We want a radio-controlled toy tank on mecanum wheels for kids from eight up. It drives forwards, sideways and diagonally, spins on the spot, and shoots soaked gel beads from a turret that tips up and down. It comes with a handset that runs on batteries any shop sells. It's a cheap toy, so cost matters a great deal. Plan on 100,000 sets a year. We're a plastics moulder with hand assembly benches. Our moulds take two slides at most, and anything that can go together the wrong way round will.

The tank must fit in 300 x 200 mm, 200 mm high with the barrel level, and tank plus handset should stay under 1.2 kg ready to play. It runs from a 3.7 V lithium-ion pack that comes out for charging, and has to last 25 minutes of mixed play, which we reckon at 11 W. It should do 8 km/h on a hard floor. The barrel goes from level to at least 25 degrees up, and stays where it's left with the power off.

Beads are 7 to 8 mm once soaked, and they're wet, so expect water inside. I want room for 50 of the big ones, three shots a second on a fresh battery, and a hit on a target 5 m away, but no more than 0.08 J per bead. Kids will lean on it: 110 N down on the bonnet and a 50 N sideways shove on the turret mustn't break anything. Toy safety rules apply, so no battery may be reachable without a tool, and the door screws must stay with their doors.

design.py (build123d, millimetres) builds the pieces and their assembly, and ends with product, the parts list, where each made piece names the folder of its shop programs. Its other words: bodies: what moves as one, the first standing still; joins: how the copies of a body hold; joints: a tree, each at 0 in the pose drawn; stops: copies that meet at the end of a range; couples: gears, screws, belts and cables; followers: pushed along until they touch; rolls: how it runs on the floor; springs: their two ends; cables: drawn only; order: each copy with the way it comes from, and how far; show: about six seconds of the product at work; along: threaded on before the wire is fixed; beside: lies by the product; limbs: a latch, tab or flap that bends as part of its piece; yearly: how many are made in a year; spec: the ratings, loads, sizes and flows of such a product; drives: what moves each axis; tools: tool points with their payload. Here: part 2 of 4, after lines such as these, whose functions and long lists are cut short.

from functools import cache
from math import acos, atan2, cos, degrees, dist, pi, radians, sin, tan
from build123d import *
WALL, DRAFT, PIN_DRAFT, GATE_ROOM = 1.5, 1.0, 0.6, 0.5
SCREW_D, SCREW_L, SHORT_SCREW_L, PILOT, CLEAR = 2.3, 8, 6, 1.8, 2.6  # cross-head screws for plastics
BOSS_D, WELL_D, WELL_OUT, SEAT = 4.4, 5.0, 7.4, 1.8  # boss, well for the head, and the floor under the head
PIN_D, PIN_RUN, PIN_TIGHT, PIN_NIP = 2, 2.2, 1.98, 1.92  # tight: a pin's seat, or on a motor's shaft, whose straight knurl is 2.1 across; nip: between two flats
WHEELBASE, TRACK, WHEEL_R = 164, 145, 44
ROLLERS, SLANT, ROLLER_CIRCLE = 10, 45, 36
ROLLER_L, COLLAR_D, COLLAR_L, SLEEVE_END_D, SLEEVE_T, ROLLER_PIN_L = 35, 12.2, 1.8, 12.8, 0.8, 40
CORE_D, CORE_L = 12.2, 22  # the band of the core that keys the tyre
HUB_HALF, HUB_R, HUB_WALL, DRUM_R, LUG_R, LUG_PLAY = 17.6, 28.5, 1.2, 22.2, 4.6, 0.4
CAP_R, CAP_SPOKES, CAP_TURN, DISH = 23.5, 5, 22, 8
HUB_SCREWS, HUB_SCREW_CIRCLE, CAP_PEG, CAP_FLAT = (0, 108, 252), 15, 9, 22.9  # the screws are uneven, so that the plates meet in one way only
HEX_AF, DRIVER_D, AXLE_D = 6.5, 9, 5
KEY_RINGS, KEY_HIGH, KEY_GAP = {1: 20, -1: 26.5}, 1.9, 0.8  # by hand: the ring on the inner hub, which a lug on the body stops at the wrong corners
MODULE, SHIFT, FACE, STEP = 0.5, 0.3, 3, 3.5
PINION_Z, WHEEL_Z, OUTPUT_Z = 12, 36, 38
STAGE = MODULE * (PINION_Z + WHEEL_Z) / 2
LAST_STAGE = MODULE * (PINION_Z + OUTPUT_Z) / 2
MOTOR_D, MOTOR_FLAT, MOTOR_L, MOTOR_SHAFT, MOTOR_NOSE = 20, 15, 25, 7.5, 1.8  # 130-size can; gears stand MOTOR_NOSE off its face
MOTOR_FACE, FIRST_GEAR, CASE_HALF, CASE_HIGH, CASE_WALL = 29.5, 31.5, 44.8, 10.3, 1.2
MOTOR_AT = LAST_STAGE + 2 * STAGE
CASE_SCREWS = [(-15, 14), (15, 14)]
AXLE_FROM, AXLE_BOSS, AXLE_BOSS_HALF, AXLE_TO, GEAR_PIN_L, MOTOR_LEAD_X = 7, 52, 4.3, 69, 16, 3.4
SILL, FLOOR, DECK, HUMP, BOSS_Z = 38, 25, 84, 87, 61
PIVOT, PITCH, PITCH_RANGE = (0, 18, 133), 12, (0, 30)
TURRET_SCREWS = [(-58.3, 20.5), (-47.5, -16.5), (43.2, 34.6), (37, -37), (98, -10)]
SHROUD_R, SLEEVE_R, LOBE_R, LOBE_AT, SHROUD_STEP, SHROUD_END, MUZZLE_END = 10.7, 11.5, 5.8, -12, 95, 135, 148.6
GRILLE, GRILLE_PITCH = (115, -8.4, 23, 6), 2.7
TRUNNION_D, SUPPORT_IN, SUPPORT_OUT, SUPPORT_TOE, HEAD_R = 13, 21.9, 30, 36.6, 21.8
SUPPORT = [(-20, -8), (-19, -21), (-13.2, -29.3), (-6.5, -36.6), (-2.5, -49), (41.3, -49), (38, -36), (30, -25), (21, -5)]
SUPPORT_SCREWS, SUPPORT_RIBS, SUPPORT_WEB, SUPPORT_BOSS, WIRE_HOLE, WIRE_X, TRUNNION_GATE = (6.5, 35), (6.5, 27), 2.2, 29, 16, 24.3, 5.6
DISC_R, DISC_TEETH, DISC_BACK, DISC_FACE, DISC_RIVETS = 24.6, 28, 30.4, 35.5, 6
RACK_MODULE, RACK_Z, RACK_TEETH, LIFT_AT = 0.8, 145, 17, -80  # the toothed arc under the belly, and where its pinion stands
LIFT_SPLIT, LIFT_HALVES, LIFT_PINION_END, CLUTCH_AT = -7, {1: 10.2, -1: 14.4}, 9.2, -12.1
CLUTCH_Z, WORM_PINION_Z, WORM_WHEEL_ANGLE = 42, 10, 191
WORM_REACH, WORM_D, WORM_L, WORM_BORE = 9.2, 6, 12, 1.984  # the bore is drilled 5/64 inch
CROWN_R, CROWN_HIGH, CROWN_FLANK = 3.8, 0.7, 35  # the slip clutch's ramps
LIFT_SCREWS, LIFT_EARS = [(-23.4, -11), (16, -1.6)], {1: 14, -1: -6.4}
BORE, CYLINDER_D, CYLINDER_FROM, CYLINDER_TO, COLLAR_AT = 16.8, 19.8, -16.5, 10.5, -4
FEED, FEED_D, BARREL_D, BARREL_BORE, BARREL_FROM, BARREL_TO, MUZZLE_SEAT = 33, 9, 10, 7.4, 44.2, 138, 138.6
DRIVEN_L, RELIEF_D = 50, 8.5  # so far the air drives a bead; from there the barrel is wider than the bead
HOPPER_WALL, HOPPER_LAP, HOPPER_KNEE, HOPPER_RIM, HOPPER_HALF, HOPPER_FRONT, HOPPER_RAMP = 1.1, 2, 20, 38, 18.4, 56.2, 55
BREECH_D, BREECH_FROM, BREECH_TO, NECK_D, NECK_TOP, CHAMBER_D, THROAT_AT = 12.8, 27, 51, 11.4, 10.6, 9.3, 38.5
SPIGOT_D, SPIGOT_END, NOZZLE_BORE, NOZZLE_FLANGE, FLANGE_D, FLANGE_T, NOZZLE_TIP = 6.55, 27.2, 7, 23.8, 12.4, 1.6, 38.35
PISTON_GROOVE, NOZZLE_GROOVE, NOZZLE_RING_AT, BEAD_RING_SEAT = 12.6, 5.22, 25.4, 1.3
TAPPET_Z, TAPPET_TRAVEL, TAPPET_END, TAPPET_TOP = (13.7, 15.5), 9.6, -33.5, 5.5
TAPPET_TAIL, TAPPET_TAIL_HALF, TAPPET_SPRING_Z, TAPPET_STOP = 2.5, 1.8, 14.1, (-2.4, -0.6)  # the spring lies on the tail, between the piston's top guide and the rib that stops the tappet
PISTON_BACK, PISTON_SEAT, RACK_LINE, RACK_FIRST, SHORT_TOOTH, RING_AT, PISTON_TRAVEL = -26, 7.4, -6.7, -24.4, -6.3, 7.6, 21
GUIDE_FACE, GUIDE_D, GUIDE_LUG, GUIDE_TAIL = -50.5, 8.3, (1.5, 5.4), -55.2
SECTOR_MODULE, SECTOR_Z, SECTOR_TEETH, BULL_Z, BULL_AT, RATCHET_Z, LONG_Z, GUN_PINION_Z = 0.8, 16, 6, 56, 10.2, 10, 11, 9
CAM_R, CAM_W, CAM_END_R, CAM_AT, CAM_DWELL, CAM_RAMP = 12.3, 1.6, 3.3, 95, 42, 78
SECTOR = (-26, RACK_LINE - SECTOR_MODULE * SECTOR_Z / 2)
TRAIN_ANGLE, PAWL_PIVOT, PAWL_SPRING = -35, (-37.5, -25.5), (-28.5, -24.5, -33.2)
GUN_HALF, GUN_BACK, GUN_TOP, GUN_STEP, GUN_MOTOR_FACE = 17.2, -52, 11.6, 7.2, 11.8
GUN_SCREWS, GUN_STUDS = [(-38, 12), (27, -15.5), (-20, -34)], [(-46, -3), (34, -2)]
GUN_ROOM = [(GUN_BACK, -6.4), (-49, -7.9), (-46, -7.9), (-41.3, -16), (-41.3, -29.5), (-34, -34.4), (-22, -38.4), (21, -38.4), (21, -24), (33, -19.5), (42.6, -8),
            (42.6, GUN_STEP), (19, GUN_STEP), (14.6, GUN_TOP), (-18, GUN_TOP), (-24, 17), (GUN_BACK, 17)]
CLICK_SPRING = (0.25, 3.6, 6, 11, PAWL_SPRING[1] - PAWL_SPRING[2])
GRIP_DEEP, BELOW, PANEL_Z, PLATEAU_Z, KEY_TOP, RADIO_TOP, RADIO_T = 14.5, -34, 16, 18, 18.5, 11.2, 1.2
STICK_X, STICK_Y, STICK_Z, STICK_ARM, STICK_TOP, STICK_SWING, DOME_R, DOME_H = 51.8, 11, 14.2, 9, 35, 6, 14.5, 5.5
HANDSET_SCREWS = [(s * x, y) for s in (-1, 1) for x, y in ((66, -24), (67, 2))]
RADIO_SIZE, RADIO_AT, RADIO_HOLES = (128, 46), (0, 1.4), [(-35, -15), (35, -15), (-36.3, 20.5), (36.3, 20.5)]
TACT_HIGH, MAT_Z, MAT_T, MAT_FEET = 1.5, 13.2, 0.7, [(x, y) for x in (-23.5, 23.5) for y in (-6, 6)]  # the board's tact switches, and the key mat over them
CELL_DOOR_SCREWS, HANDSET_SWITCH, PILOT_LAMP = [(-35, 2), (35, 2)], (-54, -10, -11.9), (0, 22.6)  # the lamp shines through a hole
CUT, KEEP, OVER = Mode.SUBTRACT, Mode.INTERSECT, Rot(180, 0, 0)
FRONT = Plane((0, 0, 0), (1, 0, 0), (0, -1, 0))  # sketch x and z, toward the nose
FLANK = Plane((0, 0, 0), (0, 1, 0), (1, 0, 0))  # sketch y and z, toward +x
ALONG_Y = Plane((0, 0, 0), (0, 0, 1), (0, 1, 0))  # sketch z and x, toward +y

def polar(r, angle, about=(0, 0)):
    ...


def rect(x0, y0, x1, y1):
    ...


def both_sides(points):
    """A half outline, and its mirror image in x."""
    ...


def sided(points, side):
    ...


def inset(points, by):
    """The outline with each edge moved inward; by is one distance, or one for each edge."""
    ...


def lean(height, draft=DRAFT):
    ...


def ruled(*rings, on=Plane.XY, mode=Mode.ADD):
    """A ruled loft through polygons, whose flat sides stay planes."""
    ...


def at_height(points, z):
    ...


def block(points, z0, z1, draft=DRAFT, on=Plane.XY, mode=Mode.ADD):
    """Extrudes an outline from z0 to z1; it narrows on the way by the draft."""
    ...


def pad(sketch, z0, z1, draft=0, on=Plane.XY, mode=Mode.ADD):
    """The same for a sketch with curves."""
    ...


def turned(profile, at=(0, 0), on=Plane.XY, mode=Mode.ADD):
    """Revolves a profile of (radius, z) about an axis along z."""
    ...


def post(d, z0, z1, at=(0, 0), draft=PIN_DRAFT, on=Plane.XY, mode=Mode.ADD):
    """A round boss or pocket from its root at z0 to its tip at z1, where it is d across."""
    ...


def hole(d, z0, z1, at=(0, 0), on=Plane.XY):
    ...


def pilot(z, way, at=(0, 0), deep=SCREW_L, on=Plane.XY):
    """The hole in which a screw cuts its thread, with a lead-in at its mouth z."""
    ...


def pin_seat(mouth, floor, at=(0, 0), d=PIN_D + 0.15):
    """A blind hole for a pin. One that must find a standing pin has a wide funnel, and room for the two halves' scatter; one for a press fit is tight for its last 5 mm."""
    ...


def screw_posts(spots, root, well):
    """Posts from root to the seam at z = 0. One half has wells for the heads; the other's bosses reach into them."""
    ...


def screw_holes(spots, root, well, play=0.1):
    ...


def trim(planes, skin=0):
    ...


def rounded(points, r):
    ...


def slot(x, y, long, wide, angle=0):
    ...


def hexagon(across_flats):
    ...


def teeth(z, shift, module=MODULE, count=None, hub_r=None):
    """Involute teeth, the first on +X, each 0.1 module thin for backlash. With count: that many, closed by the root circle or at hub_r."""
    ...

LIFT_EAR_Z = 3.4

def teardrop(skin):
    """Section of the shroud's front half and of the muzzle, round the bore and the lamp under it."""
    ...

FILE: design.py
@cache
def make_support(side):
    """Stands with Y upright; a channel that is open toward the turret and the deck."""
    foot = DECK - PIVOT[2]
    with BuildPart() as p:
        block([(u, v - 2 * (v == foot)) for u, v in SUPPORT], SUPPORT_IN, SUPPORT_OUT, 4)
        post(2 * HEAD_R, SUPPORT_IN, SUPPORT_OUT, draft=2)
        block(inset([(u, v - 5 * (v == foot)) for u, v in SUPPORT], WALL), SUPPORT_IN - 1, SUPPORT_OUT - SUPPORT_WEB, 2, mode=CUT)
        post(2 * (HEAD_R - WALL), SUPPORT_IN - 1, SUPPORT_OUT - SUPPORT_WEB, draft=2, mode=CUT)
        # bosses and ribs at the foot
        with Locations(*[(u, foot) for u in SUPPORT_SCREWS]):
            block(rect(-2.2, -2, 2.2, 9), SUPPORT_OUT - 1, SUPPORT_IN + 0.2)
        with Locations(*[(u, foot) for u in SUPPORT_RIBS]):
            block(rect(-0.8, -2, 0.8, 16), SUPPORT_OUT - 1, SUPPORT_IN + 0.2)
        # the eye for the trunnion
        hole(TRUNNION_D + 0.5, SUPPORT_IN, SUPPORT_OUT + 1)
        for line in ([(-9, -23), (-3.8, -29.8), (2, -36.6), (6.4, -50)], [(14, -12), (21.6, -29.3), (29.9, -37.9), (34.6, -50)]):
            block([*((u - 0.4, v) for u, v in line), *((u + 0.4, v) for u, v in line[::-1])], SUPPORT_OUT + 0.1, SUPPORT_OUT - 0.4, 10, mode=CUT)
        # the toe that widens the foot, and the outer part of the screws' bosses
        block(rect(SUPPORT_SCREWS[0] - 4, foot - 2, SUPPORT_SCREWS[1] + 4, foot + 2), SUPPORT_OUT - 1, SUPPORT_TOE)
        with Locations(*[(u, foot) for u in SUPPORT_SCREWS]):
            block(rect(-2.2, -2, 2.2, 9), SUPPORT_OUT - 1, SUPPORT_TOE)
        split(bisect_by=ALONG_Y.offset(foot), keep=Keep.TOP)
        for u in SUPPORT_SCREWS:
            pilot(foot, 1, (SUPPORT_BOSS, u), on=ALONG_Y)
        if side < 0:
            mirror(about=Plane.XY, mode=Mode.REPLACE)
    return p.part


def make_disc():
    """Its back at z = 0."""
    rim = DISC_FACE - DISC_BACK
    with BuildPart() as p:
        with BuildSketch(Plane.XZ):
            with BuildLine():
                Polyline((12.6, rim + 1.2), (13, rim + 3.4), (15.2, rim + 3.4), (15.8, rim + 2.8), (DISC_R - 0.8, rim + 0.2), (DISC_R - 0.2, rim - 0.6), (DISC_R, 0),
                         (DISC_R - WALL, 0), (DISC_R - WALL - 0.3, rim - 1.3), (15, rim + 1), (14, rim - 0.4), (0, rim - 0.4), (0, rim + 3.6))
                RadiusArc((0, rim + 3.6), (12.6, rim + 1.2), 34)
            make_face()
        revolve(axis=Axis.Z)
        with PolarLocations(DISC_R, DISC_TEETH):
            block(rect(-1, -1.9, 1, 1.9), 0, rim - 0.8, 6)
        # the band across the dome, and the rivets
        with BuildSketch(Plane.XZ) as band:
            with BuildLine():
                Polyline((13.2, rim + 3), (13.2, rim + 1), (-13.2, rim + 1), (-13.2, rim + 3))
                ThreePointArc((-13.2, rim + 3), (0, rim + 5), (13.2, rim + 3))
            make_face()
        extrude(amount=4.3, both=True)
        with Locations((0, 0, rim + 1.6)), PolarLocations(19.4, DISC_RIVETS, 30):
            post(3.4, 1.5, -0.6, draft=12, mode=CUT)
        # cored under the dome, with room for the trunnion's gate mark and a collar for its end
        turned([(0, rim - 1), (4.6, rim - 1), (4.4, rim + 1.9), (0, rim + 2.1)], mode=CUT)
        with GridLocations(0, 2 * TRUNNION_GATE - 0.6, 1, 2):
            post(2.4, rim - 1, rim + 0.3, draft=2, mode=CUT)
        turned([(TRUNNION_D / 2 + 0.1, rim), (TRUNNION_D / 2 + 1.5, rim), (TRUNNION_D / 2 + 1.4, 1.4), (TRUNNION_D / 2 + 0.15, 1.4)])
    return p.part


def make_muzzle():
    """Lies as in the turret. Its tail reaches back into the shroud; its ribs stand in the grilles and hold it."""
    tail = GRILLE[0] - GRILLE[2] / 2 - 1
    with BuildPart() as ribs:
        with Locations(GRILLE[:2]), GridLocations(GRILLE_PITCH, 0, 8, 1):
            block(rect(-0.7, -2.4, 0.7, 2.4), 0, 12)
        mirror(about=Plane.XY)
        pad(teardrop(0.7), tail, SHROUD_END, on=FLANK, mode=KEEP)
    with BuildPart() as p:
        pad(teardrop(0), SHROUD_END + 0.1, SHROUD_END + 5, on=FLANK)
        turned([(0, SHROUD_END + 4), (SLEEVE_R - 0.1, SHROUD_END + 4), (SLEEVE_R - 0.3, SHROUD_END + 7), (7.6, MUZZLE_END - 0.5), (6.6, MUZZLE_END), (0, MUZZLE_END)], on=FLANK)
        post(10.4, SHROUD_END + 4, SHROUD_END + 8, (LOBE_AT - 0.5, 0), 1, FLANK)
        pad(teardrop(WALL + 0.15), tail, SHROUD_END + 1, on=FLANK)
        add(ribs.part)
        pad(teardrop(WALL + 1.2), tail - 0.1, SHROUD_END + 0.5, PIN_DRAFT, FLANK, CUT)
        turned([(6.2, SHROUD_END), (8.3, SHROUD_END), (8.1, SHROUD_END + 8), (7.5, SHROUD_END + 9.8), (6.35, SHROUD_END + 9.8)], on=FLANK, mode=CUT)
        block(rect(-8.6, -2.9, -5.2, 2.9), SHROUD_END + 10, SHROUD_END + 0.5, on=FLANK)
        hole(BARREL_D + 0.3, SHROUD_END, MUZZLE_SEAT, on=FLANK)
        turned([(0, BARREL_TO), (4.1, BARREL_TO), (4.25, MUZZLE_END - 0.4), (4.6, MUZZLE_END), (0, MUZZLE_END)], on=FLANK, mode=CUT)
        post(8.1, MUZZLE_END, SHROUD_END + 2, (LOBE_AT - 0.5, 0), on=FLANK, mode=CUT)
        hole(5.6, SHROUD_END, SHROUD_END + 3, (LOBE_AT + 0.1, 0), FLANK)  # passes the lamp's Molex PicoBlade plug, 4.3 x 3.2
    return p.part


# ======================================================================== wheels: Z along the axle and outward, the first roller on +X
def roller_place(hand, k=0):
    """Z along the roller, X away from the axle."""
    return Rot(0, 0, k * 360 / ROLLERS) * Pos(ROLLER_CIRCLE, 0, 0) * Rot(-hand * SLANT, 0, 0)


SLEEVE_HALF, BARREL_R = ROLLER_L / 2 - COLLAR_L, WHEEL_R - ROLLER_CIRCLE


TYRE_SEAT = both_sides([(SLEEVE_HALF, SLEEVE_END_D / 2 - SLEEVE_T), (CORE_L / 2, SLEEVE_END_D / 2 - SLEEVE_T), (CORE_L / 2, CORE_D / 2)])  # along the roller, and from its axis


def make_roller_core():
    half = ROLLER_L / 2
    # the collar
    end = [(SLEEVE_HALF, COLLAR_D / 2), (half, COLLAR_D / 2 - 0.45), (half, 4.7), (0.7, 4.54), (0.7, 2.15), (11, 2), (11, PIN_RUN / 2)]
    with BuildPart() as p:
        turned([(r, z) for z, r in (*TYRE_SEAT[::-1], *both_sides(end))])
    return p.part


def make_roller_sleeve():
    with BuildPart() as p:
        with BuildSketch(Plane.XZ):
            with BuildLine():
                tread = ThreePointArc((SLEEVE_END_D / 2, -SLEEVE_HALF), (BARREL_R, 0), (SLEEVE_END_D / 2, SLEEVE_HALF))
                Polyline(tread @ 1, *((r, z) for z, r in TYRE_SEAT), tread @ 0)
            make_face()
        revolve(axis=Axis.Z)
    return p.part


def make_pin(long, d=PIN_D):
    with BuildPart() as p:
        Cylinder(d / 2, long, align=(Align.CENTER, Align.CENTER, Align.MIN))
        chamfer(p.edges().filter_by(GeomType.CIRCLE), 0.2)
    return p.part


def tooth_back(hand):
    """The face on which a tooth slopes from its tip down to the plate."""
    return Plane(roller_place(hand) * Pos(LUG_R, 0, ROLLER_L / 2 + LUG_PLAY + 3.2) * Rot(0, 17, 0))


@cache
def lug(hand):
    """The tooth that carries one end of the first roller."""
    face = ROLLER_L / 2 + LUG_PLAY
    with BuildPart() as p:
        with BuildSketch() as s:
            with BuildLine():
                arc = [polar(LUG_R, a) for a in (-80, 0, 80)]
                ThreePointArc(arc[0], polar(LUG_R, -40), arc[1])
                ThreePointArc(arc[1], polar(LUG_R, 40), arc[2])
                Polyline(arc[2], (-16.6, 7), (-16.6, -7), arc[0])
            make_face()
        pad(s.sketch, face, face + 16, on=Plane(roller_place(hand)))
        trim([tooth_back(hand), Plane((19.6, 0, HUB_HALF), z_dir=(-1, 0, -0.2))])
        turned([(CAP_R + 1.4, 4), (WHEEL_R, 4), (WHEEL_R - 1.2, 11.5), (40, HUB_HALF - 1.2), (CAP_R + 0.7, HUB_HALF - 0.15)], mode=KEEP)
    return p.part


def pin_pocket(hand, outer):
    """The end of a roller's pin, and its way out toward the other plate, with a funnel. The outer plate nips the pin, so that the roller stands while the wheel is built."""
    reach, face, r = ROLLER_PIN_L / 2 + 0.15, ROLLER_L / 2 + LUG_PLAY, PIN_D / 2 + 0.05
    spot = lambda s, u: (hand * (s * sin(radians(SLANT)) + u * cos(radians(SLANT))), s * cos(radians(SLANT)) - u * sin(radians(SLANT)))
    start, floor, end, half = spot(15, -r), spot(reach, -r), spot(reach, r), PIN_NIP / 2 if outer else r
    way_out = [(end[0] + hand * 0.2, 6), (start[0], 6)]
    ruled(*([(ROLLER_CIRCLE + way * (half + lean(floor[1] - z)), y, z) for y, z in (start, floor, end, *way_out)] for way in (-1, 1)), mode=CUT)
    funnel = [(-r - 0.7, face - 0.1), (-r + 0.2, face + 0.9), (r - 0.2, face + 0.9), (r + 0.7, face - 0.1)]
    ruled(*([(ROLLER_CIRCLE + x, y, z) for y, z in (start, spot(s, -r), spot(s, r + reach - s), *way_out)] for x, s in funnel), mode=CUT)


HUB_SCREW_SPOTS = [polar(HUB_SCREW_CIRCLE, angle) for angle in HUB_SCREWS]


@cache
def make_hub(hand, outer):
    """One of a wheel's two plates; the inner one is turned over about X when it is fitted."""
    with BuildPart() as coring:
        block([(x, hand * y) for x, y in ((17, 12.9), (33.6, 11.6), (33.6, 17.5), (30.4, 22), (13, 24.4))], 4, HUB_HALF - HUB_WALL - 0.7, 2)
        trim([tooth_back(hand)], 1.6 if outer else 1.2)
    with BuildPart() as tooth:
        add(lug(hand))
        pin_pocket(hand, outer)
        add(coring.part, mode=CUT)
        if outer:
            # the three-cornered facet on each tooth
            block([(-5.5, hand * 3.6), (-17, hand * 6), (-11.5, hand * 0.2)], 0.1, -0.55, 58, tooth_back(hand), CUT)
    with BuildPart() as p:
        plate, web, seat = HUB_HALF - HUB_WALL, DISH - HUB_WALL, HUB_HALF - 2.6
        drum = [(DRUM_R - 1.1, 0), (DRUM_R, 0)]
        if outer:
            turned([*drum, (DRUM_R + 0.2, seat - HUB_WALL), (CAP_R + 1.3, seat - HUB_WALL), (CAP_R + 1.35, plate), (HUB_R, plate), (HUB_R, HUB_HALF), (CAP_R + 2.9, HUB_HALF), (CAP_R + 2.2, HUB_HALF + 0.7),
                    (CAP_R + 0.2, HUB_HALF + 0.7), (CAP_R, seat),
                    (DRUM_R - 1, seat), (DRUM_R - 1.15, DISH), (0, DISH), (0, web), (DRUM_R - 1.2, web)])
        else:
            turned([*drum, (DRUM_R + 0.2, plate), (HUB_R, plate), (HUB_R, HUB_HALF), (0, HUB_HALF), (0, plate), (DRUM_R - 1.3, plate)])
        add([tooth.part.rotate(Axis.Z, k * 360 / ROLLERS, transform=True) for k in range(ROLLERS)])
        # screws between the plates, the hexagon socket and the driver's bore
        screw_posts(HUB_SCREW_SPOTS, web if outer else plate, not outer)
        screw_holes(HUB_SCREW_SPOTS, HUB_HALF, not outer)
        if outer:
            post(10.4, web, -1)
            block(hexagon(HEX_AF + 0.35), -1, web, PIN_DRAFT, mode=CUT)
            hole(CLEAR, 0, DISH)
            hole(2.2, web, DISH, polar(CAP_PEG, CAP_TURN * hand + 180 / CAP_SPOKES))
        else:
            post(DRIVER_D + 3, plate, plate - 5)
            post(DRIVER_D + 0.3, HUB_HALF + 1, plate - 5, mode=CUT)
            r = KEY_RINGS[hand]
            turned([(r - 0.75, plate + 0.5), (r + 0.75, plate + 0.5), (r + 0.7, HUB_HALF + KEY_HIGH), (r - 0.7, HUB_HALF + KEY_HIGH)])
    return p.part


def make_wheel_cap():
    """Lies as in the wheel, with a window on +X."""
    top, hub = HUB_HALF + 0.6, DISH + 6
    with BuildPart() as p:
        turned([(1.3, DISH), (4, DISH), (4.2, hub - 1.6), (18, top - 3), (20.6, top - 3.2), (CAP_R - 0.2, top - 3.2), (CAP_R - 0.3, top - 0.8), (CAP_R - 1.2, top), (20.6, top),
                (19.8, top - 1.2), (18.6, top - 1.2), (18.2, top - 0.7), (17.2, top - 0.7), (16.8, top - 1.5), (4.2, hub), (2.9, hub), (2.7, DISH + 1.4), (1.3, DISH + 1.4)])
        with PolarLocations(0, CAP_SPOKES):
            ruled(*(at_height(inset([(5.8, -1), (13.4, -4.2), (15.4, 0), (13.4, 4.2), (5.8, 1)], by), z) for by, z in ((0.5, hub - 2), (-0.9, top - 1.2))), mode=CUT)
        # a groove down each spoke, forked at the rim
        rise = (top - 1.5 - hub) / (16.8 - 4.2)
        fork = [(6, -0.45), (13, -0.45), (15.8, -2.6), (16.3, -1.8), (13.9, 0), (16.3, 1.8), (15.8, 2.6), (13, 0.45), (6, 0.45)]
        with PolarLocations(0, CAP_SPOKES, 180 / CAP_SPOKES):
            ruled(*([(x, y, hub + (x - 4.2) * rise + up) for x, y in fork] for up in (-0.4, 1)), mode=CUT)
        post(2, hub, DISH - 1.2, polar(CAP_PEG, 180 / CAP_SPOKES))  # keeps it from turning
        block(rect(CAP_FLAT, -6, CAP_R + 1, 6), top, top - 3.2, DRAFT, mode=CUT)  # a flat for the gate mark
    return p.part


# ======================================================================== wheel drives
def motor_section(play=0):
    """The flats face X."""
    with BuildSketch() as s:
        Circle(MOTOR_D / 2 + play)
        Rectangle(MOTOR_FLAT + 2 * play, 30, mode=KEEP)
    return s.sketch


def make_pinion(z=PINION_Z):
    with BuildPart() as p:
        extrude(teeth(z, SHIFT), FACE + 1)
        turned([(0, 0), (PIN_TIGHT / 2 + 0.3, 0), (PIN_TIGHT / 2, 0.4), (PIN_TIGHT / 2, FACE + 0.6), (PIN_TIGHT / 2 + 0.3, FACE + 1), (0, FACE + 1)], mode=CUT)
    return p.part


def bore(z0, z1, d=PIN_RUN):
    """A hole for a pin or axle, with a lead-in at each end."""
    turned([(0, z0), (d / 2 + 0.3, z0), (d / 2, z0 + 0.3), (d / 2, z1 - 0.3), (d / 2 + 0.3, z1), (0, z1)], mode=CUT)


def make_compound_gear(steps=1, z=PINION_Z, sunk=0):
    """Wheel and pinion in one; the pinion reaches so many planes further. sunk: the wheel is dished so deep for its pin's boss."""
    top = FACE + steps * STEP + 0.3
    with BuildPart() as p:
        extrude(teeth(WHEEL_Z, -SHIFT), FACE)
        pad(teeth(z, SHIFT), FACE, top)
        if sunk:
            post(12.8, 0, sunk, draft=6, mode=CUT)
        else:
            turned([(2.6, 0), (6.6, 0), (6.4, 1.4), (2.8, 1.4)], mode=CUT)
            post(4.2, 0, -0.3, draft=0)
        bore(sunk or -0.3, top)
    return p.part


def make_output_gear():
    top = CASE_HALF - CASE_WALL - 0.2 - FIRST_GEAR - 2 * STEP
    with BuildPart() as p:
        extrude(teeth(OUTPUT_Z, -SHIFT), FACE)
        post(AXLE_D + 3.4, FACE, top)
        turned([(AXLE_D / 2 + 1.8, 0), (7.1, 0), (6.9, 1.4), (AXLE_D / 2 + 2, 1.4)], mode=CUT)
        bore(0, top, AXLE_D - 0.08)
    return p.part


def make_axle():
    """Hardened, and knurled under the output gear and the driver."""
    return make_pin(AXLE_TO - AXLE_FROM, AXLE_D)


def make_driver():
    """Pressed on the knurled axle; its hexagon carries the wheel. Z runs outward from the hull's middle."""
    start, shoulder, end = AXLE_BOSS + 0.3, TRACK / 2 - 1.2, TRACK / 2 + DISH - HUB_WALL
    with BuildPart() as p:
        post(DRIVER_D - 0.2, start, shoulder)
        block(hexagon(HEX_AF + 0.1), shoulder, end, PIN_DRAFT)
        r, seat = AXLE_D / 2, AXLE_TO - 4.7
        turned([(0, start), (r + 0.5, start), (r + 0.065, start + 0.5), (r - 0.04, seat), (r - 0.04, AXLE_TO + 0.3), (0, AXLE_TO + 0.3)], mode=CUT)
        pilot(end, -1, deep=7)
    return p.part


GEAR_PINS = (LAST_STAGE + STAGE, LAST_STAGE)  # from the axle: the first compound gear, the second
GEAR_PIN_END = CASE_HALF - 1


def case_wire_notches(mode=Mode.ADD):
    with Locations((-MOTOR_LEAD_X, 0), (MOTOR_LEAD_X, 0)):
        block(rect(-1.6, MOTOR_AT + 6, 1.6, MOTOR_AT + 12), 0, -5.6, 4, mode=mode)


def make_gear_case():
    """The lower half, its seam at z = 0, the axles on X. The upper half is the same piece, turned over about Y."""
    room = rect(CASE_WALL - CASE_HALF, -CASE_HIGH - 0.3, CASE_HALF - CASE_WALL, MOTOR_AT + MOTOR_FLAT / 2 + 0.3)
    floor, flat = -CASE_HIGH - 0.5, MOTOR_AT - MOTOR_FLAT / 2 - 0.15
    with BuildPart() as inside:
        block(rect(MOTOR_FACE, room[0][1] - 0.5, MOTOR_FACE + 1.6, room[2][1] + 0.5), floor, 0, PIN_DRAFT)
        block(rect(AXLE_FROM + 0.5, room[0][1] - 0.5, AXLE_FROM + 3.5, 5), floor, 0, PIN_DRAFT)
        block(rect(0, flat - 1.4, MOTOR_FACE - 5.5, flat), floor, 0, PIN_DRAFT)
        # a wall parts the two motors' tabs, and a rib stops each motor's back
        block(rect(-0.7, flat - 1.4, 0.7, room[2][1] + 0.5), floor, 0, PIN_DRAFT)
        block(rect(0, MOTOR_AT - 0.7, MOTOR_FACE - MOTOR_L - 0.1, MOTOR_AT + 0.7), floor, -5.6, PIN_DRAFT)
        # each compound gear runs between two ribs, in which its pin lies
        for k, y in enumerate(GEAR_PINS):
            near = FIRST_GEAR + k * STEP
            block(rect(GEAR_PIN_END - GEAR_PIN_L - 1.3, y - 1.9, near - 0.4 if k else MOTOR_FACE + 1, y + 1.9), floor, 0, PIN_DRAFT)
            block(rect(near + FACE + STEP + 0.4, y - 1.9, CASE_HALF - 0.5, y + 1.9), floor, 0, PIN_DRAFT)
        block(rect(CASE_HALF - 0.6, -AXLE_BOSS_HALF, AXLE_BOSS, AXLE_BOSS_HALF), 0, -AXLE_BOSS_HALF)  # the axle's outer bearing, close to the wheel; the body's side backs it
        mirror(about=Plane.YZ)
    with BuildPart() as p:
        block(inset(room, -CASE_WALL), 0, -CASE_HIGH - CASE_WALL)
        block(room, 0, -CASE_HIGH, mode=CUT)
        add(inside.part)
        with Locations(*CASE_SCREWS):
            post(WELL_OUT, floor, 0)
            post(WELL_D - 0.1, floor - 2, -1.6, mode=CUT)
            hole(CLEAR, -2, 0)
        hole(AXLE_D + 0.2, -AXLE_BOSS, AXLE_BOSS, on=FLANK)
        for way in (-1, 1):
            hole(AXLE_D + 1.2, way * (MOTOR_FACE - 1), way * (MOTOR_FACE + 2), on=FLANK)
            hole(6.2, way * (MOTOR_FACE - 1), way * (MOTOR_FACE + 2), (MOTOR_AT, 0), FLANK)
            with Locations(*[(0, y) for y in GEAR_PINS]):
                hole(PIN_D + 0.05, way * (GEAR_PIN_END - GEAR_PIN_L - 0.1), way * (GEAR_PIN_END + 0.1), on=FLANK)
        case_wire_notches(CUT)
    return p.part


# ======================================================================== turret lift: X toward the nose, Y up, about its pinion
WORM_WHEEL = polar(MODULE * (CLUTCH_Z + WORM_PINION_Z) / 2, WORM_WHEEL_ANGLE)
LIFT_MOTOR, WORM_AT, WORM_LEAD = WORM_WHEEL[0] + WORM_REACH, WORM_WHEEL[1] - (MODULE * WHEEL_Z + WORM_D) / 2, pi * MODULE
WORM_TIP_R, WORM_ROOT_R, WORM_GROOVE, WORM_LEAD_IN = WORM_D / 2 + 0.5, WORM_D / 2 - 0.5, 0.4, 0.3
LIFT_PIN, WORM_PINION_END, WORM_WAIST = (-17.4, 24), CLUTCH_AT - FACE / 2 - 0.3, -6


def make_worm():
    """One right-hand start; its lead angle of under 5 degrees holds the turret."""
    out = WORM_TIP_R + 0.1
    wide = WORM_GROOVE / 2 + lean(out - WORM_ROOT_R, 20)
    groove = Face(Wire.make_polygon([(WORM_ROOT_R, 0, -WORM_GROOVE / 2), (out, 0, -wide), (out, 0, wide), (WORM_ROOT_R, 0, WORM_GROOVE / 2)]))
    turn = Solid.sweep(groove, Edge.make_helix(WORM_LEAD, WORM_LEAD, WORM_D / 2), is_frenet=True)
    with BuildPart() as p:
        Cylinder(WORM_TIP_R, WORM_L, rotation=(0, 0, 90), align=(Align.CENTER, Align.CENTER, Align.MIN))
        for k in range(-1, int(WORM_L / WORM_LEAD) + 2):
            add(turn.translate((0, 0, k * WORM_LEAD), transform=True), mode=CUT)
        turned([(0, 0), (WORM_BORE / 2 + WORM_LEAD_IN, 0), (WORM_BORE / 2, WORM_LEAD_IN), (WORM_BORE / 2, WORM_L), (0, WORM_L)], mode=CUT)
    return p.part


def crown(play, mode=Mode.ADD):
    """Four ramps in a cross, on the face between the lift's pinion and its wheel."""
    high, top = CROWN_HIGH + play, 0.2 + play / 2
    with PolarLocations(0, 2, 0, 180):
        block(both_sides([(top + high / tan(radians(CROWN_FLANK)) - play, -FACE / 2), (top, high - FACE / 2)]), -CROWN_R - 2 * play, CROWN_R + 2 * play, 0, FRONT, mode)


def make_lift_pinion():
    with BuildPart() as p:
        pad(teeth(PINION_Z, SHIFT, RACK_MODULE), -LIFT_PINION_END, -FACE / 2)
        crown(0)
        hole(3.6, -FACE / 2, 0)
        bore(-LIFT_PINION_END, -FACE / 2)
    return p.part


def make_clutch_wheel():
    """A spring holds the pinion's ramps in it with 4 N; at a stop, or under a hand, they ride out."""
    with BuildPart() as p:
        extrude(teeth(CLUTCH_Z, -SHIFT), FACE / 2, both=True)
        crown(0.1, CUT)
        post(3.2, CROWN_HIGH + 0.2 - FACE / 2, -FACE / 2)
        bore(-FACE / 2, FACE / 2)
    return p.part


def make_worm_wheel():
    """Its waist reaches past the lift's pinion to the teeth that drive the clutch wheel."""
    with BuildPart() as p:
        extrude(teeth(WHEEL_Z, -SHIFT), FACE / 2, both=True)
        post(6.3, -FACE / 2, CLUTCH_AT + FACE / 2 + 1)
        pad(teeth(WORM_PINION_Z, SHIFT), CLUTCH_AT + FACE / 2 + 1, WORM_PINION_END)
        turned([(2.6, FACE / 2), (6.6, FACE / 2), (6.4, 0.1), (2.8, 0.1)], mode=CUT)
        for end in (WORM_PINION_END, FACE / 2):
            post(PIN_D + 0.12, end, WORM_WAIST, mode=CUT)
    return p.part


LIFT_REAR, LIFT_FLOOR, LIFT_FRONT = -26.4, WORM_AT - MOTOR_FLAT / 2 - 0.25, LIFT_MOTOR + MOTOR_L + 4.5


def lift_room(top):
    return [(LIFT_REAR, top), (LIFT_REAR, -12), (-19, LIFT_FLOOR), (LIFT_FRONT, LIFT_FLOOR), (LIFT_FRONT, top)]


def lift_openings(side, mode=Mode.ADD):
    """The room, which is open to the toothed arc above it; the notch for the wires; a drain under the worm and one behind the motor."""
    block(lift_room(LIFT_EAR_Z + 2), 0, LIFT_HALVES[side], PIN_DRAFT, mode=mode)
    block(rect(LIFT_FRONT - 1, WORM_AT + 4.2, LIFT_FRONT + 4, WORM_AT + 7.4), 0, 5.2, 3, mode=mode)
    with Locations((WORM_WHEEL[0], LIFT_FLOOR), (LIFT_FRONT - 2.6, LIFT_FLOOR)):
        block(rect(-1.5, -3, 1.5, 1), 0, 2, 3, mode=mode)


def make_lift_case(side):
    """side 1: the half on the spring's side, with the screws' wells; -1: the half in which the pins are pressed."""
    half, ear, high, back = LIFT_HALVES[side], LIFT_EARS[side], WORM_AT + MOTOR_FLAT / 2 + 0.15, LIFT_MOTOR + MOTOR_L
    root, low = half + 0.5, LIFT_FLOOR - 0.5
    with BuildPart() as p:
        block(inset(lift_room(LIFT_EAR_Z - CASE_WALL), -CASE_WALL), 0, half + CASE_WALL, PIN_DRAFT)
        lift_openings(side, CUT)
        # the motor's roof, and the ribs at its face and back; on the left they leave room for the clutch wheel
        block(rect(LIFT_MOTOR + 0.8 if side > 0 else 9.8, high, LIFT_FRONT + 0.5, high + 1.3), root, 0, PIN_DRAFT)
        block(rect(LIFT_MOTOR - 1.5, low, LIFT_MOTOR, WORM_AT + (4.2 if side > 0 else 2)), root, 0, PIN_DRAFT)
        block(rect(back + 0.1, low, back + 1.4, high + 0.5), root, 5.6, PIN_DRAFT)
        if side < 0:
            block(rect(back - 9, low, back - 7.7, high + 0.5), root, MOTOR_D / 2 + 0.15, PIN_DRAFT)
        hole(6.2, LIFT_MOTOR - 2, LIFT_MOTOR + 1, (WORM_AT, 0), FLANK)
        # the pins' bosses, and the ear that is screwed up to the deck
        for spot, left, right in (((0, 0), FACE / 2 - CLUTCH_AT, 0.2), (WORM_WHEEL, 0.2 - WORM_PINION_END, FACE / 2 + 0.2)):
            post(BOSS_D - 0.2, root, right if side > 0 else left, spot)
            if side > 0:
                pin_seat(right, sum(LIFT_PIN) + 0.3, spot)
            else:
                post(BOSS_D, half, CASE_WALL - LIFT_PIN[0], spot)
                pin_seat(left, -LIFT_PIN[0], spot, PIN_TIGHT)
        block(rect(ear - 4, LIFT_EAR_Z - SEAT - 0.05, ear + 4, LIFT_EAR_Z + 0.05), half + 0.8, half + 9, PIN_DRAFT)
        pad(slot(half + 9.3, ear, 10, CLEAR), 0, 4, on=ALONG_Y, mode=CUT)
        screw_posts(LIFT_SCREWS, root, side > 0)
        if side > 0:
            with Locations(LIFT_SCREWS[1]):
                block(rect(-2.6, -4.4, 2.6, 0), root, 0, PIN_DRAFT)
        screw_holes(LIFT_SCREWS, root + 2, side > 0)
        if side < 0:
            mirror(about=Plane.XY, mode=Mode.REPLACE)
    return p.part


# ======================================================================== launcher
SECOND_GEAR = polar(MODULE * (BULL_Z + PINION_Z) / 2, TRAIN_ANGLE, SECTOR)
LONG_GEAR = polar(MODULE * (WHEEL_Z + LONG_Z) / 2, 0, SECOND_GEAR)
GUN_MOTOR = polar(MODULE * (WHEEL_Z + GUN_PINION_Z) / 2, 0, LONG_GEAR)
RATCHET, SECTOR_WAIST, PAWL_TOP, LONG_GEAR_DISH, STUD_TOP, PIN_TOP = (-6, -2.4), 8, 2, 1.8, GUN_HALF + 2.4, GUN_HALF + 1.4
# each pin's place and length, and the faces between which its gear or pawl runs
GUN_PINS = [(SECTOR, 30, RATCHET[0], BULL_AT + FACE), (PAWL_PIVOT, 30, RATCHET[0], PAWL_TOP),
            (SECOND_GEAR, 20, BULL_AT - STEP - 0.3, BULL_AT + FACE + 0.3), (LONG_GEAR, 20, BULL_AT - STEP - 0.3, BULL_AT + STEP + FACE - LONG_GEAR_DISH)]

def make_sector_gear():
    """Ratchet, six teeth that draw the piston, the large wheel, and a cam: it draws the tappet, holds it back while a bead drops, and lets it forward down a ramp."""
    top, drum, ramp = BULL_AT + FACE, SECTOR_MODULE * (SECTOR_Z / 2 + 0.9) + 0.03, CAM_AT - CAM_DWELL
    with BuildPart() as coring:
        turned([(2.3, top), (4.4, top), (4.1, -1), (2.45, -1)])
        with Locations(Rot(0, 0, ramp - CAM_RAMP + 8)):  # a web carries the ramp's end
            block(rect(0, -1.9, 6, 1.9), -1, top, PIN_DRAFT, mode=CUT)
    with BuildPart() as p:
        pad(teeth(BULL_Z, -SHIFT), BULL_AT, top)
        post(2 * drum, BULL_AT, 2.6)
        pad(Rot(0, 0, -(SECTOR_TEETH - 1) * 360 / SECTOR_Z) * teeth(SECTOR_Z, 0, SECTOR_MODULE, SECTOR_TEETH), RATCHET[1], 2.6)
        block([polar(r, -57 + k * 360 / RATCHET_Z) for k in range(RATCHET_Z) for r in (4, 5.2)], RATCHET[1], RATCHET[0], PIN_DRAFT)
        add(coring.part, mode=CUT)
        with BuildSketch(Plane.XY.offset(top)):
            SlotArc(CenterArc((0, 0), CAM_R, CAM_AT, -CAM_DWELL, mode=Mode.PRIVATE), CAM_W)
            SlotArc(ThreePointArc(*(polar(CAM_R + (CAM_END_R - CAM_R) * k, ramp - CAM_RAMP * k) for k in (0, 0.5, 1)), mode=Mode.PRIVATE), CAM_W)
        extrude(amount=TAPPET_Z[1] + 0.6 - top, dir=(0, 0, 1))
        for end in (RATCHET[0], top):
            post(PIN_D + 0.12, end, SECTOR_WAIST, mode=CUT)
    return p.part


def make_pawl():
    u, v, _ = PAWL_SPRING
    with BuildPart() as p:
        with BuildSketch(Plane.XY.offset(RATCHET[0])):
            Polygon(polar(4.25, -61, SECTOR), polar(5.7, -96, SECTOR), polar(2, 115, PAWL_PIVOT), polar(2, -65, PAWL_PIVOT), (u - 2.4, v), (u + 2.4, v), (u + 2.6, v + 3), polar(6.6, -61, SECTOR))
        extrude(amount=FACE + 0.2)
        block(rect(u - 2.3, v + 0.02, u + 2.3, v + 2), RATCHET[1] - 1, PAWL_TOP, PIN_DRAFT)
        post(4.6, RATCHET[0], PAWL_TOP, PAWL_PIVOT)
        with Locations(PAWL_PIVOT):
            bore(RATCHET[0], PAWL_TOP)
    return p.part


def make_cylinder():
    """Along Z, as are nozzle and spring guide. The nozzle slides on the spigot's O-ring, which is squeezed 11 to 20%."""
    front, r, spigot = CYLINDER_TO + 1.5, CYLINDER_D / 2, SPIGOT_D / 2
    groove = [(spigot, NOZZLE_RING_AT - 0.7), (NOZZLE_GROOVE / 2, NOZZLE_RING_AT - 0.7), (NOZZLE_GROOVE / 2, NOZZLE_RING_AT + 0.7), (spigot, NOZZLE_RING_AT + 0.7)]
    with BuildPart() as p:
        turned([(BORE / 2 + 0.55, CYLINDER_FROM), (r, CYLINDER_FROM), (r, COLLAR_AT), (r + 1.3, COLLAR_AT + 0.05), (r + 1.3, COLLAR_AT + 1.45), (r, COLLAR_AT + 1.5), (r, front),
                (spigot, front + 0.25), *groove, (spigot, SPIGOT_END - 0.4), (spigot - 0.4, SPIGOT_END), (1.75, SPIGOT_END), (1.91, CYLINDER_TO + 0.5), (2.4, CYLINDER_TO),
                (BORE / 2, CYLINDER_TO), (BORE / 2 + 0.25, CYLINDER_FROM + 0.6)])
    return p.part


def make_piston():
    head, groove, pitch = BORE / 2 - 0.2, PISTON_GROOVE / 2, pi * SECTOR_MODULE
    root, tip = RACK_LINE + 1.25 * SECTOR_MODULE, RACK_LINE - 0.9 * SECTOR_MODULE
    half = lambda v: pitch / 4 - 0.05 + lean(v - RACK_LINE, 20)
    with BuildPart() as p:
        # as in an air gun, the ring floats in a deep groove and only leans on the bore, dragging 0.6 to 1.5 N; the shot's air gets under it and seals it
        turned([(0, PISTON_BACK), (5.5, PISTON_BACK), (5.5, RING_AT - 2.8), (head, RING_AT - 2.6), (head, RING_AT - 1.4), (groove, RING_AT - 1.3), (groove, RING_AT + 1.3),
                (head, RING_AT + 1.4), (head - 0.2, CYLINDER_TO), (0, CYLINDER_TO)], on=FLANK)
        # the second tooth is short, so that the sector's first passes under it and meets the rack on the line of action
        tips = [SHORT_TOOTH if k == 1 else tip for k in range(SECTOR_TEETH)]
        rack = [(RACK_FIRST + k * pitch + way * half(v), v) for k, end in enumerate(tips) for way, v in ((-1, root), (-1, end), (1, end), (1, root))]
        block([*rack, (rack[-1][0], -4), (rack[0][0], -4)], -2, 2, 0)
        block(rect(PISTON_BACK + 0.2, 4, RING_AT - 2.7, 5.6), -2.5, 2.5, 0)
        post(8.4, PISTON_BACK, PISTON_SEAT, on=FLANK, mode=CUT)
    return p.part


def make_spring_guide():
    """A bayonet plug: it goes in from behind with its spring once the case is shut, and is turned a quarter by its slot."""
    r, seat, tip, (wide, reach) = GUIDE_D / 2, GUN_BACK + 0.05, GUIDE_FACE + 26, GUIDE_LUG
    with BuildPart() as p:
        turned([(0, GUIDE_TAIL), (r - 0.05, GUIDE_TAIL), (r, seat), (r - 0.02, GUIDE_FACE), (3.15, GUIDE_FACE), (2.9, tip - 1), (2.2, tip), (0, tip)])
        block(rect(-wide, -reach, wide, reach), seat, GUIDE_FACE)
        post(3.2, GUIDE_TAIL, tip - 1.5, mode=CUT)
        block(rect(-0.75, -reach, 0.75, reach), GUIDE_TAIL, GUIDE_TAIL + 1.8, mode=CUT)
    return p.part


def make_nozzle():
    """It pushes a bead through the throat up to the breech's ring, and its cone then seals the breech."""
    r, inside, cone = CHAMBER_D / 2 - 0.12, NOZZLE_BORE / 2, THROAT_AT + BARREL_BORE / 2 - NOZZLE_TIP
    mouth, floor, shoulder = NOZZLE_FLANGE + 0.6, NOZZLE_TIP - 1.1, NOZZLE_FLANGE + FLANGE_T
    with BuildPart() as p:
        turned([(inside + 0.3, NOZZLE_FLANGE), (FLANGE_D / 2, NOZZLE_FLANGE), (FLANGE_D / 2 - 0.03, shoulder), (r, shoulder), (r - 0.13, NOZZLE_TIP - (r - 0.13 - cone)),
                (cone, NOZZLE_TIP), (2.4, NOZZLE_TIP), (2.42, floor), (inside - lean(floor - mouth, 0.52), floor), (inside, mouth)])
    return p.part


TAPPET_STRIP = (-2, 1.8)


def make_tappet():
    """It arches over the sector's cam, which catches its fin; its forked arm holds the nozzle's flange."""
    (low, high), tail, half, front, cam = TAPPET_STRIP, TAPPET_TAIL, TAPPET_TAIL_HALF, BREECH_FROM - 0.4, CAM_R + CAM_W / 2
    fin, arch = SECTOR[0] - cam + TAPPET_TRAVEL, SECTOR[1] + cam + 0.4
    rod = [(TAPPET_END, tail + half), (TAPPET_END - 8, tail + half - 0.2), (TAPPET_END - 8, tail - half + 0.2), (TAPPET_END, tail - half)]
    with BuildPart() as p:
        block([(front, low), (front, high), (-6.2, high), (-11.5, TAPPET_TOP), (TAPPET_END, TAPPET_TOP), *rod, (TAPPET_END, low), (fin - 2.5, SECTOR[1]), (fin, SECTOR[1]),
               (fin, arch), (-13.4, arch), (-8.6, low)], *TAPPET_Z, 0)
        block(rect(NOZZLE_FLANGE - 1.5, low, front, high), TAPPET_Z[0], CHAMBER_D / 2 + 0.15, PIN_DRAFT)
        block(rect(NOZZLE_FLANGE, -3, NOZZLE_FLANGE + FLANGE_T + 0.2, 3), CHAMBER_D / 2, FLANGE_D / 2 + 0.3, 0, mode=CUT)
    return p.part


def make_breech():
    """The barrel's end nips an O-ring, against which the bead waits until the air is up to pressure."""
    chamber, throat, seat, ring = CHAMBER_D / 2, BARREL_BORE / 2, BARREL_D / 2 + 0.06, BARREL_FROM - BEAD_RING_SEAT
    with BuildPart() as p:
        post(BREECH_D, BREECH_FROM, BREECH_TO, draft=0, on=FLANK)
        block(rect(-NECK_D / 2, FEED - NECK_D / 2, NECK_D / 2, FEED + NECK_D / 2), 0, NECK_TOP, PIN_DRAFT, ALONG_Y)
        turned([(0, BREECH_FROM), (chamber + 0.1, BREECH_FROM), (chamber, THROAT_AT - (chamber - throat)), (throat, THROAT_AT), (throat - 0.04, ring), (seat - 0.25, ring), (seat - 0.25, BARREL_FROM),
                (seat, BARREL_FROM), (seat + 0.06, BREECH_TO - 0.4), (seat + 0.4, BREECH_TO), (0, BREECH_TO)], on=FLANK, mode=CUT)
        turned([(0, 0), (FEED_D / 2 - 0.05, 0), (FEED_D / 2 + 0.05, NECK_TOP - 2), (FEED_D / 2 + 0.45, NECK_TOP), (0, NECK_TOP)], (0, FEED), ALONG_Y, CUT)
    return p.part


def make_barrel():
    """The piston's air drives the bead through the tight bore; it flies free through the wider rest."""
    long, step = BARREL_TO - BARREL_FROM, lean((RELIEF_D - BARREL_BORE) / 2, 31)
    with BuildPart() as p:
        turned([(BARREL_BORE / 2, 0), (BARREL_D / 2, 0), (BARREL_D / 2, long), (RELIEF_D / 2, long), (RELIEF_D / 2, DRIVEN_L), (BARREL_BORE / 2, DRIVEN_L - step)])
    return p.part


def hopper(skin, mode=Mode.ADD):
    """From the breech's neck out to the turret's walls. Its rear ramp still falls by 25 degrees with the barrel right up."""
    half = NECK_D / 2 + HOPPER_WALL
    ramp = lambda v: FEED - half - (v - NECK_TOP) / tan(radians(HOPPER_RAMP))
    throat = rect(-half, FEED - half, half, FEED + half)
    rings = [(throat, NECK_TOP), *((rect(-HOPPER_HALF - out, ramp(v), HOPPER_HALF + out, HOPPER_FRONT + out), v) for v, out in ((HOPPER_KNEE, 0), (HOPPER_RIM, 0.3)))]
    foot = (inset(throat, skin + 0.6), NECK_TOP) if skin else (inset(throat, 0.05), NECK_TOP - HOPPER_LAP)
    ruled(at_height(*foot), *(at_height(inset(ring, skin), v + 0.6 * skin) for ring, v in rings), on=ALONG_Y, mode=mode)


def hopper_notches(mode=Mode.ADD):
    """Its rim stays under the lid's rails, the roof's bevels, a screw post and the forehead; no gap there passes a bead."""
    (u, v), wide, over = TURRET_SCREWS[2], HOPPER_HALF + 1, HOPPER_RIM + 1
    block([(4, 36.3), (12, 36.3), (12.2, over), (4, over)], -wide, wide, 0, mode=mode)
    block([(u - 4.3, v - 4.3), (u + 4.3, v - 4.3), (u + 4.6, over), (u - 4.6, over)], -wide, wide, 0, mode=mode)
    block([(57.2, 26.2), (57.2, over), (48.6, over)], -wide, wide, 0, mode=mode)
    for way in (-1, 1):
        ruled(at_height(rect(way * 15.8, 4, way * wide, 31.8), 29), at_height(rect(way * 15.3, 4, way * wide, 32), over), on=ALONG_Y, mode=mode)


def make_hopper():
    """It holds 26 cm3, or about 65 beads. Its foot laps the breech's neck and is glued round it, so that no water gets out there."""
    with BuildPart() as p:
        hopper(0)
        hopper(HOPPER_WALL, CUT)
        block(inset(rect(-NECK_D / 2, FEED - NECK_D / 2, NECK_D / 2, FEED + NECK_D / 2), 0.02), NECK_TOP - HOPPER_LAP, NECK_TOP, on=ALONG_Y, mode=CUT)
        hopper_notches(CUT)
    return p.part


def launcher_notches(mode=Mode.ADD):
    """For the breech and its neck, the spring guide and its lugs, the gutter's outlet, and the motor's wires."""
    post(BREECH_D + 0.15, 40, BREECH_TO, draft=0, on=FLANK, mode=mode)
    block(rect(FEED - NECK_D / 2 - 0.1, GUN_STEP - 0.5, FEED + NECK_D / 2 + 0.1, GUN_STEP + 3), 0, NECK_D / 2 + 0.1, mode=mode)
    post(GUIDE_D + 0.3, GUIDE_TAIL, GUN_BACK + 0.5, draft=0, on=FLANK, mode=mode)
    block(rect(GUIDE_TAIL, -GUIDE_LUG[1] - 0.2, GUN_BACK + 0.5, GUIDE_LUG[1] + 0.2), 0, GUIDE_LUG[0] + 0.2, mode=mode)
    block(rect(22.6, -26, 25.6, -21.5), 0, 3, mode=mode)
    block(rect(2, -41, 7, -37), 0, 3, mode=mode)


def pinion_window(mode=Mode.ADD):
    post(7.4, GUN_HALF + 2, GUN_MOTOR_FACE + MOTOR_NOSE - 0.3, GUN_MOTOR, 3, mode=mode)


def make_launcher_case(side):
    """side 1: the right half, in which the launcher is built on pressed pins; -1: the left, which shuts it."""
    root, r = GUN_HALF + 0.5, CYLINDER_D / 2
    u, _, seat = PAWL_SPRING
    with BuildPart() as p:
        block(inset(GUN_ROOM, -CASE_WALL), 0, GUN_HALF + CASE_WALL, PIN_DRAFT)
        block(GUN_ROOM, 0, GUN_HALF, PIN_DRAFT, mode=CUT)
        # cradles of the cylinder, the piston's top guide, the pawl spring's seat, the stop of the spring guide's lug
        with Locations(*[(x, 0) for x in (COLLAR_AT - 0.85, COLLAR_AT + 2.35, CYLINDER_TO - 3)]):
            block(rect(-0.8, -11.8, 0.8, GUN_TOP + 0.5), root, 0, PIN_DRAFT)
        block(rect(GUN_BACK - 0.5, 5.65, CYLINDER_FROM - 1, 7.15), root, 0, PIN_DRAFT)
        block([(u - 2.9, seat - 2.7), (u + 2.9, seat - 4.6), (u + 2.9, seat + 5), (u - 2.9, seat + 5)], root, 0.9, PIN_DRAFT)
        block(rect(GUN_BACK - 0.5, -side * GUIDE_LUG[0], GUIDE_FACE, -side * (GUIDE_LUG[0] + 1.4)), root, GUIDE_D / 2 + 0.1, PIN_DRAFT)
        # the motor's cradle, and on it a gutter that leads the nozzle's drips forward and out of the case
        with Locations(GUN_MOTOR):
            block([(-5.5, -11.6), (10.6, -11.6), (10.6, 9.8), (3.7, 15.5), (2.7, 14.3), (6, 11.6), (-5.5, 11.6)], root, 0, PIN_DRAFT)
            pad(motor_section(0.24), 0, GUN_HALF if side > 0 else MOTOR_L - GUN_MOTOR_FACE + 0.1, PIN_DRAFT, mode=CUT)
            pad(motor_section(0.64), 0, 0.7, 35, mode=CUT)
        hole(2 * r + 0.2, COLLAR_AT - 3, CYLINDER_TO, on=FLANK)
        hole(CLICK_SPRING[1] + 0.3, seat, seat + 6, (0, u), ALONG_Y)
        launcher_notches(CUT)
        with Locations(*GUN_STUDS):
            post(4, GUN_HALF + 1, STUD_TOP)
        if side > 0:
            block(rect(-8, TAPPET_STRIP[0] - 0.2, CYLINDER_TO, TAPPET_STRIP[1] + 0.2), 5, TAPPET_Z[1] + 0.2, 0.5, mode=CUT)
            block(rect(GUN_BACK - 0.5, TAPPET_STOP[0], TAPPET_END - TAPPET_TRAVEL, TAPPET_STOP[1]), root, TAPPET_Z[0] - 1.2, PIN_DRAFT)
            with Locations(GUN_MOTOR):  # a collar, open toward the long gear, centres the motor by its nose
                post(10.2, root, GUN_MOTOR_FACE + 0.1)
                block(rect(-6, -6, -0.9, 6), GUN_MOTOR_FACE, GUN_HALF, PIN_DRAFT, mode=CUT)
                hole(6.1, GUN_MOTOR_FACE, GUN_HALF)
            pinion_window(CUT)
            with Locations(GUN_SCREWS[2]):
                block(rect(-3.4, -4.7, 3.1, 0), root, 0, PIN_DRAFT)
            for spot, _, _, top in GUN_PINS:
                post(BOSS_D, GUN_HALF, STUD_TOP, spot)
                post(BOSS_D, root, top + 0.2, spot)
                pin_seat(top + 0.2, PIN_TOP, spot, PIN_TIGHT)
        else:
            with Locations(GUN_MOTOR):
                block(rect(-8, -5.8, 7.3, 5.8), MOTOR_L - GUN_MOTOR_FACE, GUN_HALF, PIN_DRAFT, mode=CUT)
            for spot, long, low, _ in GUN_PINS:
                post(BOSS_D, root, 0.2 - low, spot)
                pin_seat(0.2 - low, long - PIN_TOP + 0.3, spot)
        screw_posts(GUN_SCREWS, root, side > 0)
        screw_holes(GUN_SCREWS, root + 2, side > 0)
        if side < 0:
            mirror(about=Plane.XY, mode=Mode.REPLACE)
    return p.part


def make_spring(wire, outer, coils, free, fitted):
    with BuildPart() as p:
        turned(rect(outer / 2 - wire, 0, outer / 2, fitted))
    return p.part


# ======================================================================== handset
def handset_outline(z, near, end, side):
    """The outline at z, drawn in at the near edge, at the grips' ends and the far edge, and at the sides."""
    grip, heel, corner, shoulder = (57 + end / 3, end - 36.3), (73.4 - side, end - 33.7), (75 - side, 28.4 - end), (41 + end / 3, 32 - end)
    bay, notch = [(44, near * 0.8 - 32.2), (26, near - 30.5), (0, near - 30.4)], [(33, 28.4 - end), (18, 27.8 - end), (0, 27.8 - end)]
    with BuildSketch(Plane.XY.offset(z)) as s:
        with BuildLine():
            Spline(*both_sides([grip, *bay]))
            Spline(*both_sides([shoulder, *notch]))
            for way in (-1, 1):
                Line(*sided([grip, heel], way))
                Spline(*sided([heel, (79.6 - side, -13), (79 - side, 8), corner], way))
                ThreePointArc(*sided([corner, (58, 31.6 - end), shoulder], way))
        make_face()
    return s.sketch


@cache
def handset_top(skin=0):
    with BuildPart() as p:
        rows = [(-skin, 0, 0, 0), (6, 1.4, 0.4, 0.55), (11.5 - skin / 3, 3.4, 1, 1.4), (15.6 - skin * 0.6, 5, 1.6, 3.4), (PLATEAU_Z - skin, 6, 2.4, 6.4)]
        loft([handset_outline(z, *(v + skin for v in drawn_in)) for z, *drawn_in in rows])
        sunk = inset(both_sides([(62, -42), (30.3, -18), (26, 11), (43, 38)]), -skin / 2)
        block(sunk, PANEL_Z - skin, PANEL_Z + 2.5, -55, mode=CUT)
        ball = (DOME_R**2 + DOME_H**2) / (2 * DOME_H)
        with BuildSketch(Plane.XZ) as dome:
            with Locations((0, PLATEAU_Z + DOME_H - ball)):
                Circle(ball - skin)
            Polygon(*rect(0, PLATEAU_Z - skin - 0.2, 30, 40), mode=KEEP)
        cap = revolve(dome.sketch, Axis.Z, mode=Mode.PRIVATE)
        add([Pos(way * STICK_X, STICK_Y) * cap for way in (-1, 1)])
    return p.part


def key_outlines():
    """Ten arrow keys round the three middle ones, and a long key at each corner."""
    quarter = [[(-23.8, 15), (-23.8, 17.2), (-21.8, 19), (-15.2, 19), (-13.2, 17.2), (-13.2, 15), (-15.2, 13.2), (-21.8, 13.2)],
               [(-16.4, 10.6), (-11.6, 12), (-8, 10.2), (-9, 5.6), (-14.8, 6.2)], [(-9.2, 16), (-7.4, 19.2), (-2, 19.8), (-2, 13.2), (-5.6, 12.6)]]
    sides = [sided([(18.4, 0), (16.6, 3), (10.2, 3), (10.2, -3), (16.6, -3)], way) for way in (-1, 1)]
    middle = [rect(-6.2, -3, 6.2, 3), *([(x, way * y) for x, y in both_sides([(6.1, 3.9), (5.4, 7.4), (3.4, 9.9), (0, 11)])] for way in (-1, 1))]
    return [[(a * x, b * y) for x, y in key] for key in quarter for a in (-1, 1) for b in (-1, 1)] + sides + middle


STICKS = [Pos(-STICK_X, STICK_Y, STICK_Z) * Rot(0, 0, 90), Pos(STICK_X, STICK_Y, STICK_Z)]  # X is the way a stick rocks
STICK_STUDS = [tuple((place * Pos(way * STICK_ARM, 0)).position)[:2] for place in STICKS for way in (-1, 1)]
KEY_CONTACTS = [(sum(x for x, _ in key) / len(key), sum(y for _, y in key) / len(key)) for key in key_outlines()] + STICK_STUDS


@cache
def make_handset_top():
    with BuildPart() as inside:
        # bosses for the shell and the board, and the sticks' bearings
        for spots, z, deep in ((HANDSET_SCREWS, -1, 12), (RADIO_HOLES, RADIO_TOP, 5.3)):
            with Locations(*spots):
                post(BOSS_D, 20, z)
                pilot(z, 1, deep=deep)
        with Locations(*MAT_FEET):
            post(1.8, 20, MAT_Z + MAT_T)  # holds the key mat down on its foot
        with Locations(*STICKS):
            for way in (-1, 1):
                block(rect(-3.6, way * 4.6, 3.6, way * 6.4), 10, -1.4)
            block([(-1.75, -2), (1.75, -2), (1.6, 0.7), (0.7, 1.6), (-0.7, 1.6), (-1.6, 0.7)], -7, 7, 0, FRONT, CUT)
        add(handset_top(WALL * 0.75), mode=KEEP)
    with BuildPart() as p:
        add(handset_top())
        add(handset_top(WALL), mode=CUT)
        add(inside.part)
        with BuildSketch() as windows:
            add([rounded(inset(key, -0.25), 1.2) for key in key_outlines()[:-3]])
            add(rounded([*both_sides([(3.6, -10.2), (5.7, -7.6), (6.5, -3.5), (6.5, 3.5), (5.7, 7.6), (3.6, 10.2), (0, 11.4)]), (0, -11.4)], 2))
            with Locations(PILOT_LAMP):
                Circle(1)
        pad(windows.sketch, PANEL_Z - 2, PANEL_Z + 1, mode=CUT)
        with Locations(*STICKS):
            block(rect(-7.7, -4.2, 7.7, 4.2), 4, 12, mode=CUT)
    return p.part


def make_stick():
    """Rocks about Y."""
    top = STICK_TOP - STICK_Z
    with BuildPart() as p:
        side = both_sides([(2.3, -1), (3.2, 0.8), (10.6, 0.8), (10.6, 2.4), (6.3, 2.8), (6.2, 8.4), (2, 10.4), (1.8, top - 4), (6.4, top - 3.4), (7.4, top - 1.4), (7.2, top), (4.6, top - 0.1), (0, top - 0.7)])
        for way in (-1, 1):
            block(side, 0, way * 3.9, on=FRONT)
            post(5.4, 0, way * 3.9, on=FRONT)
            post(3, way * 3, way * 6.4, on=FRONT)
            block(both_sides([(4.8, 3.4), (4.8, 7.4), (1, 9.2)]), way * 4, way * 0.8, 2, FRONT, CUT)
            for end in (-1, 1):  # the paddle's corners are cut off
                block(sided([(4, way * 4), (8, way * 1.6), (8, way * 4)], end), top - 5, top + 1, 0, mode=CUT)
    return p.part
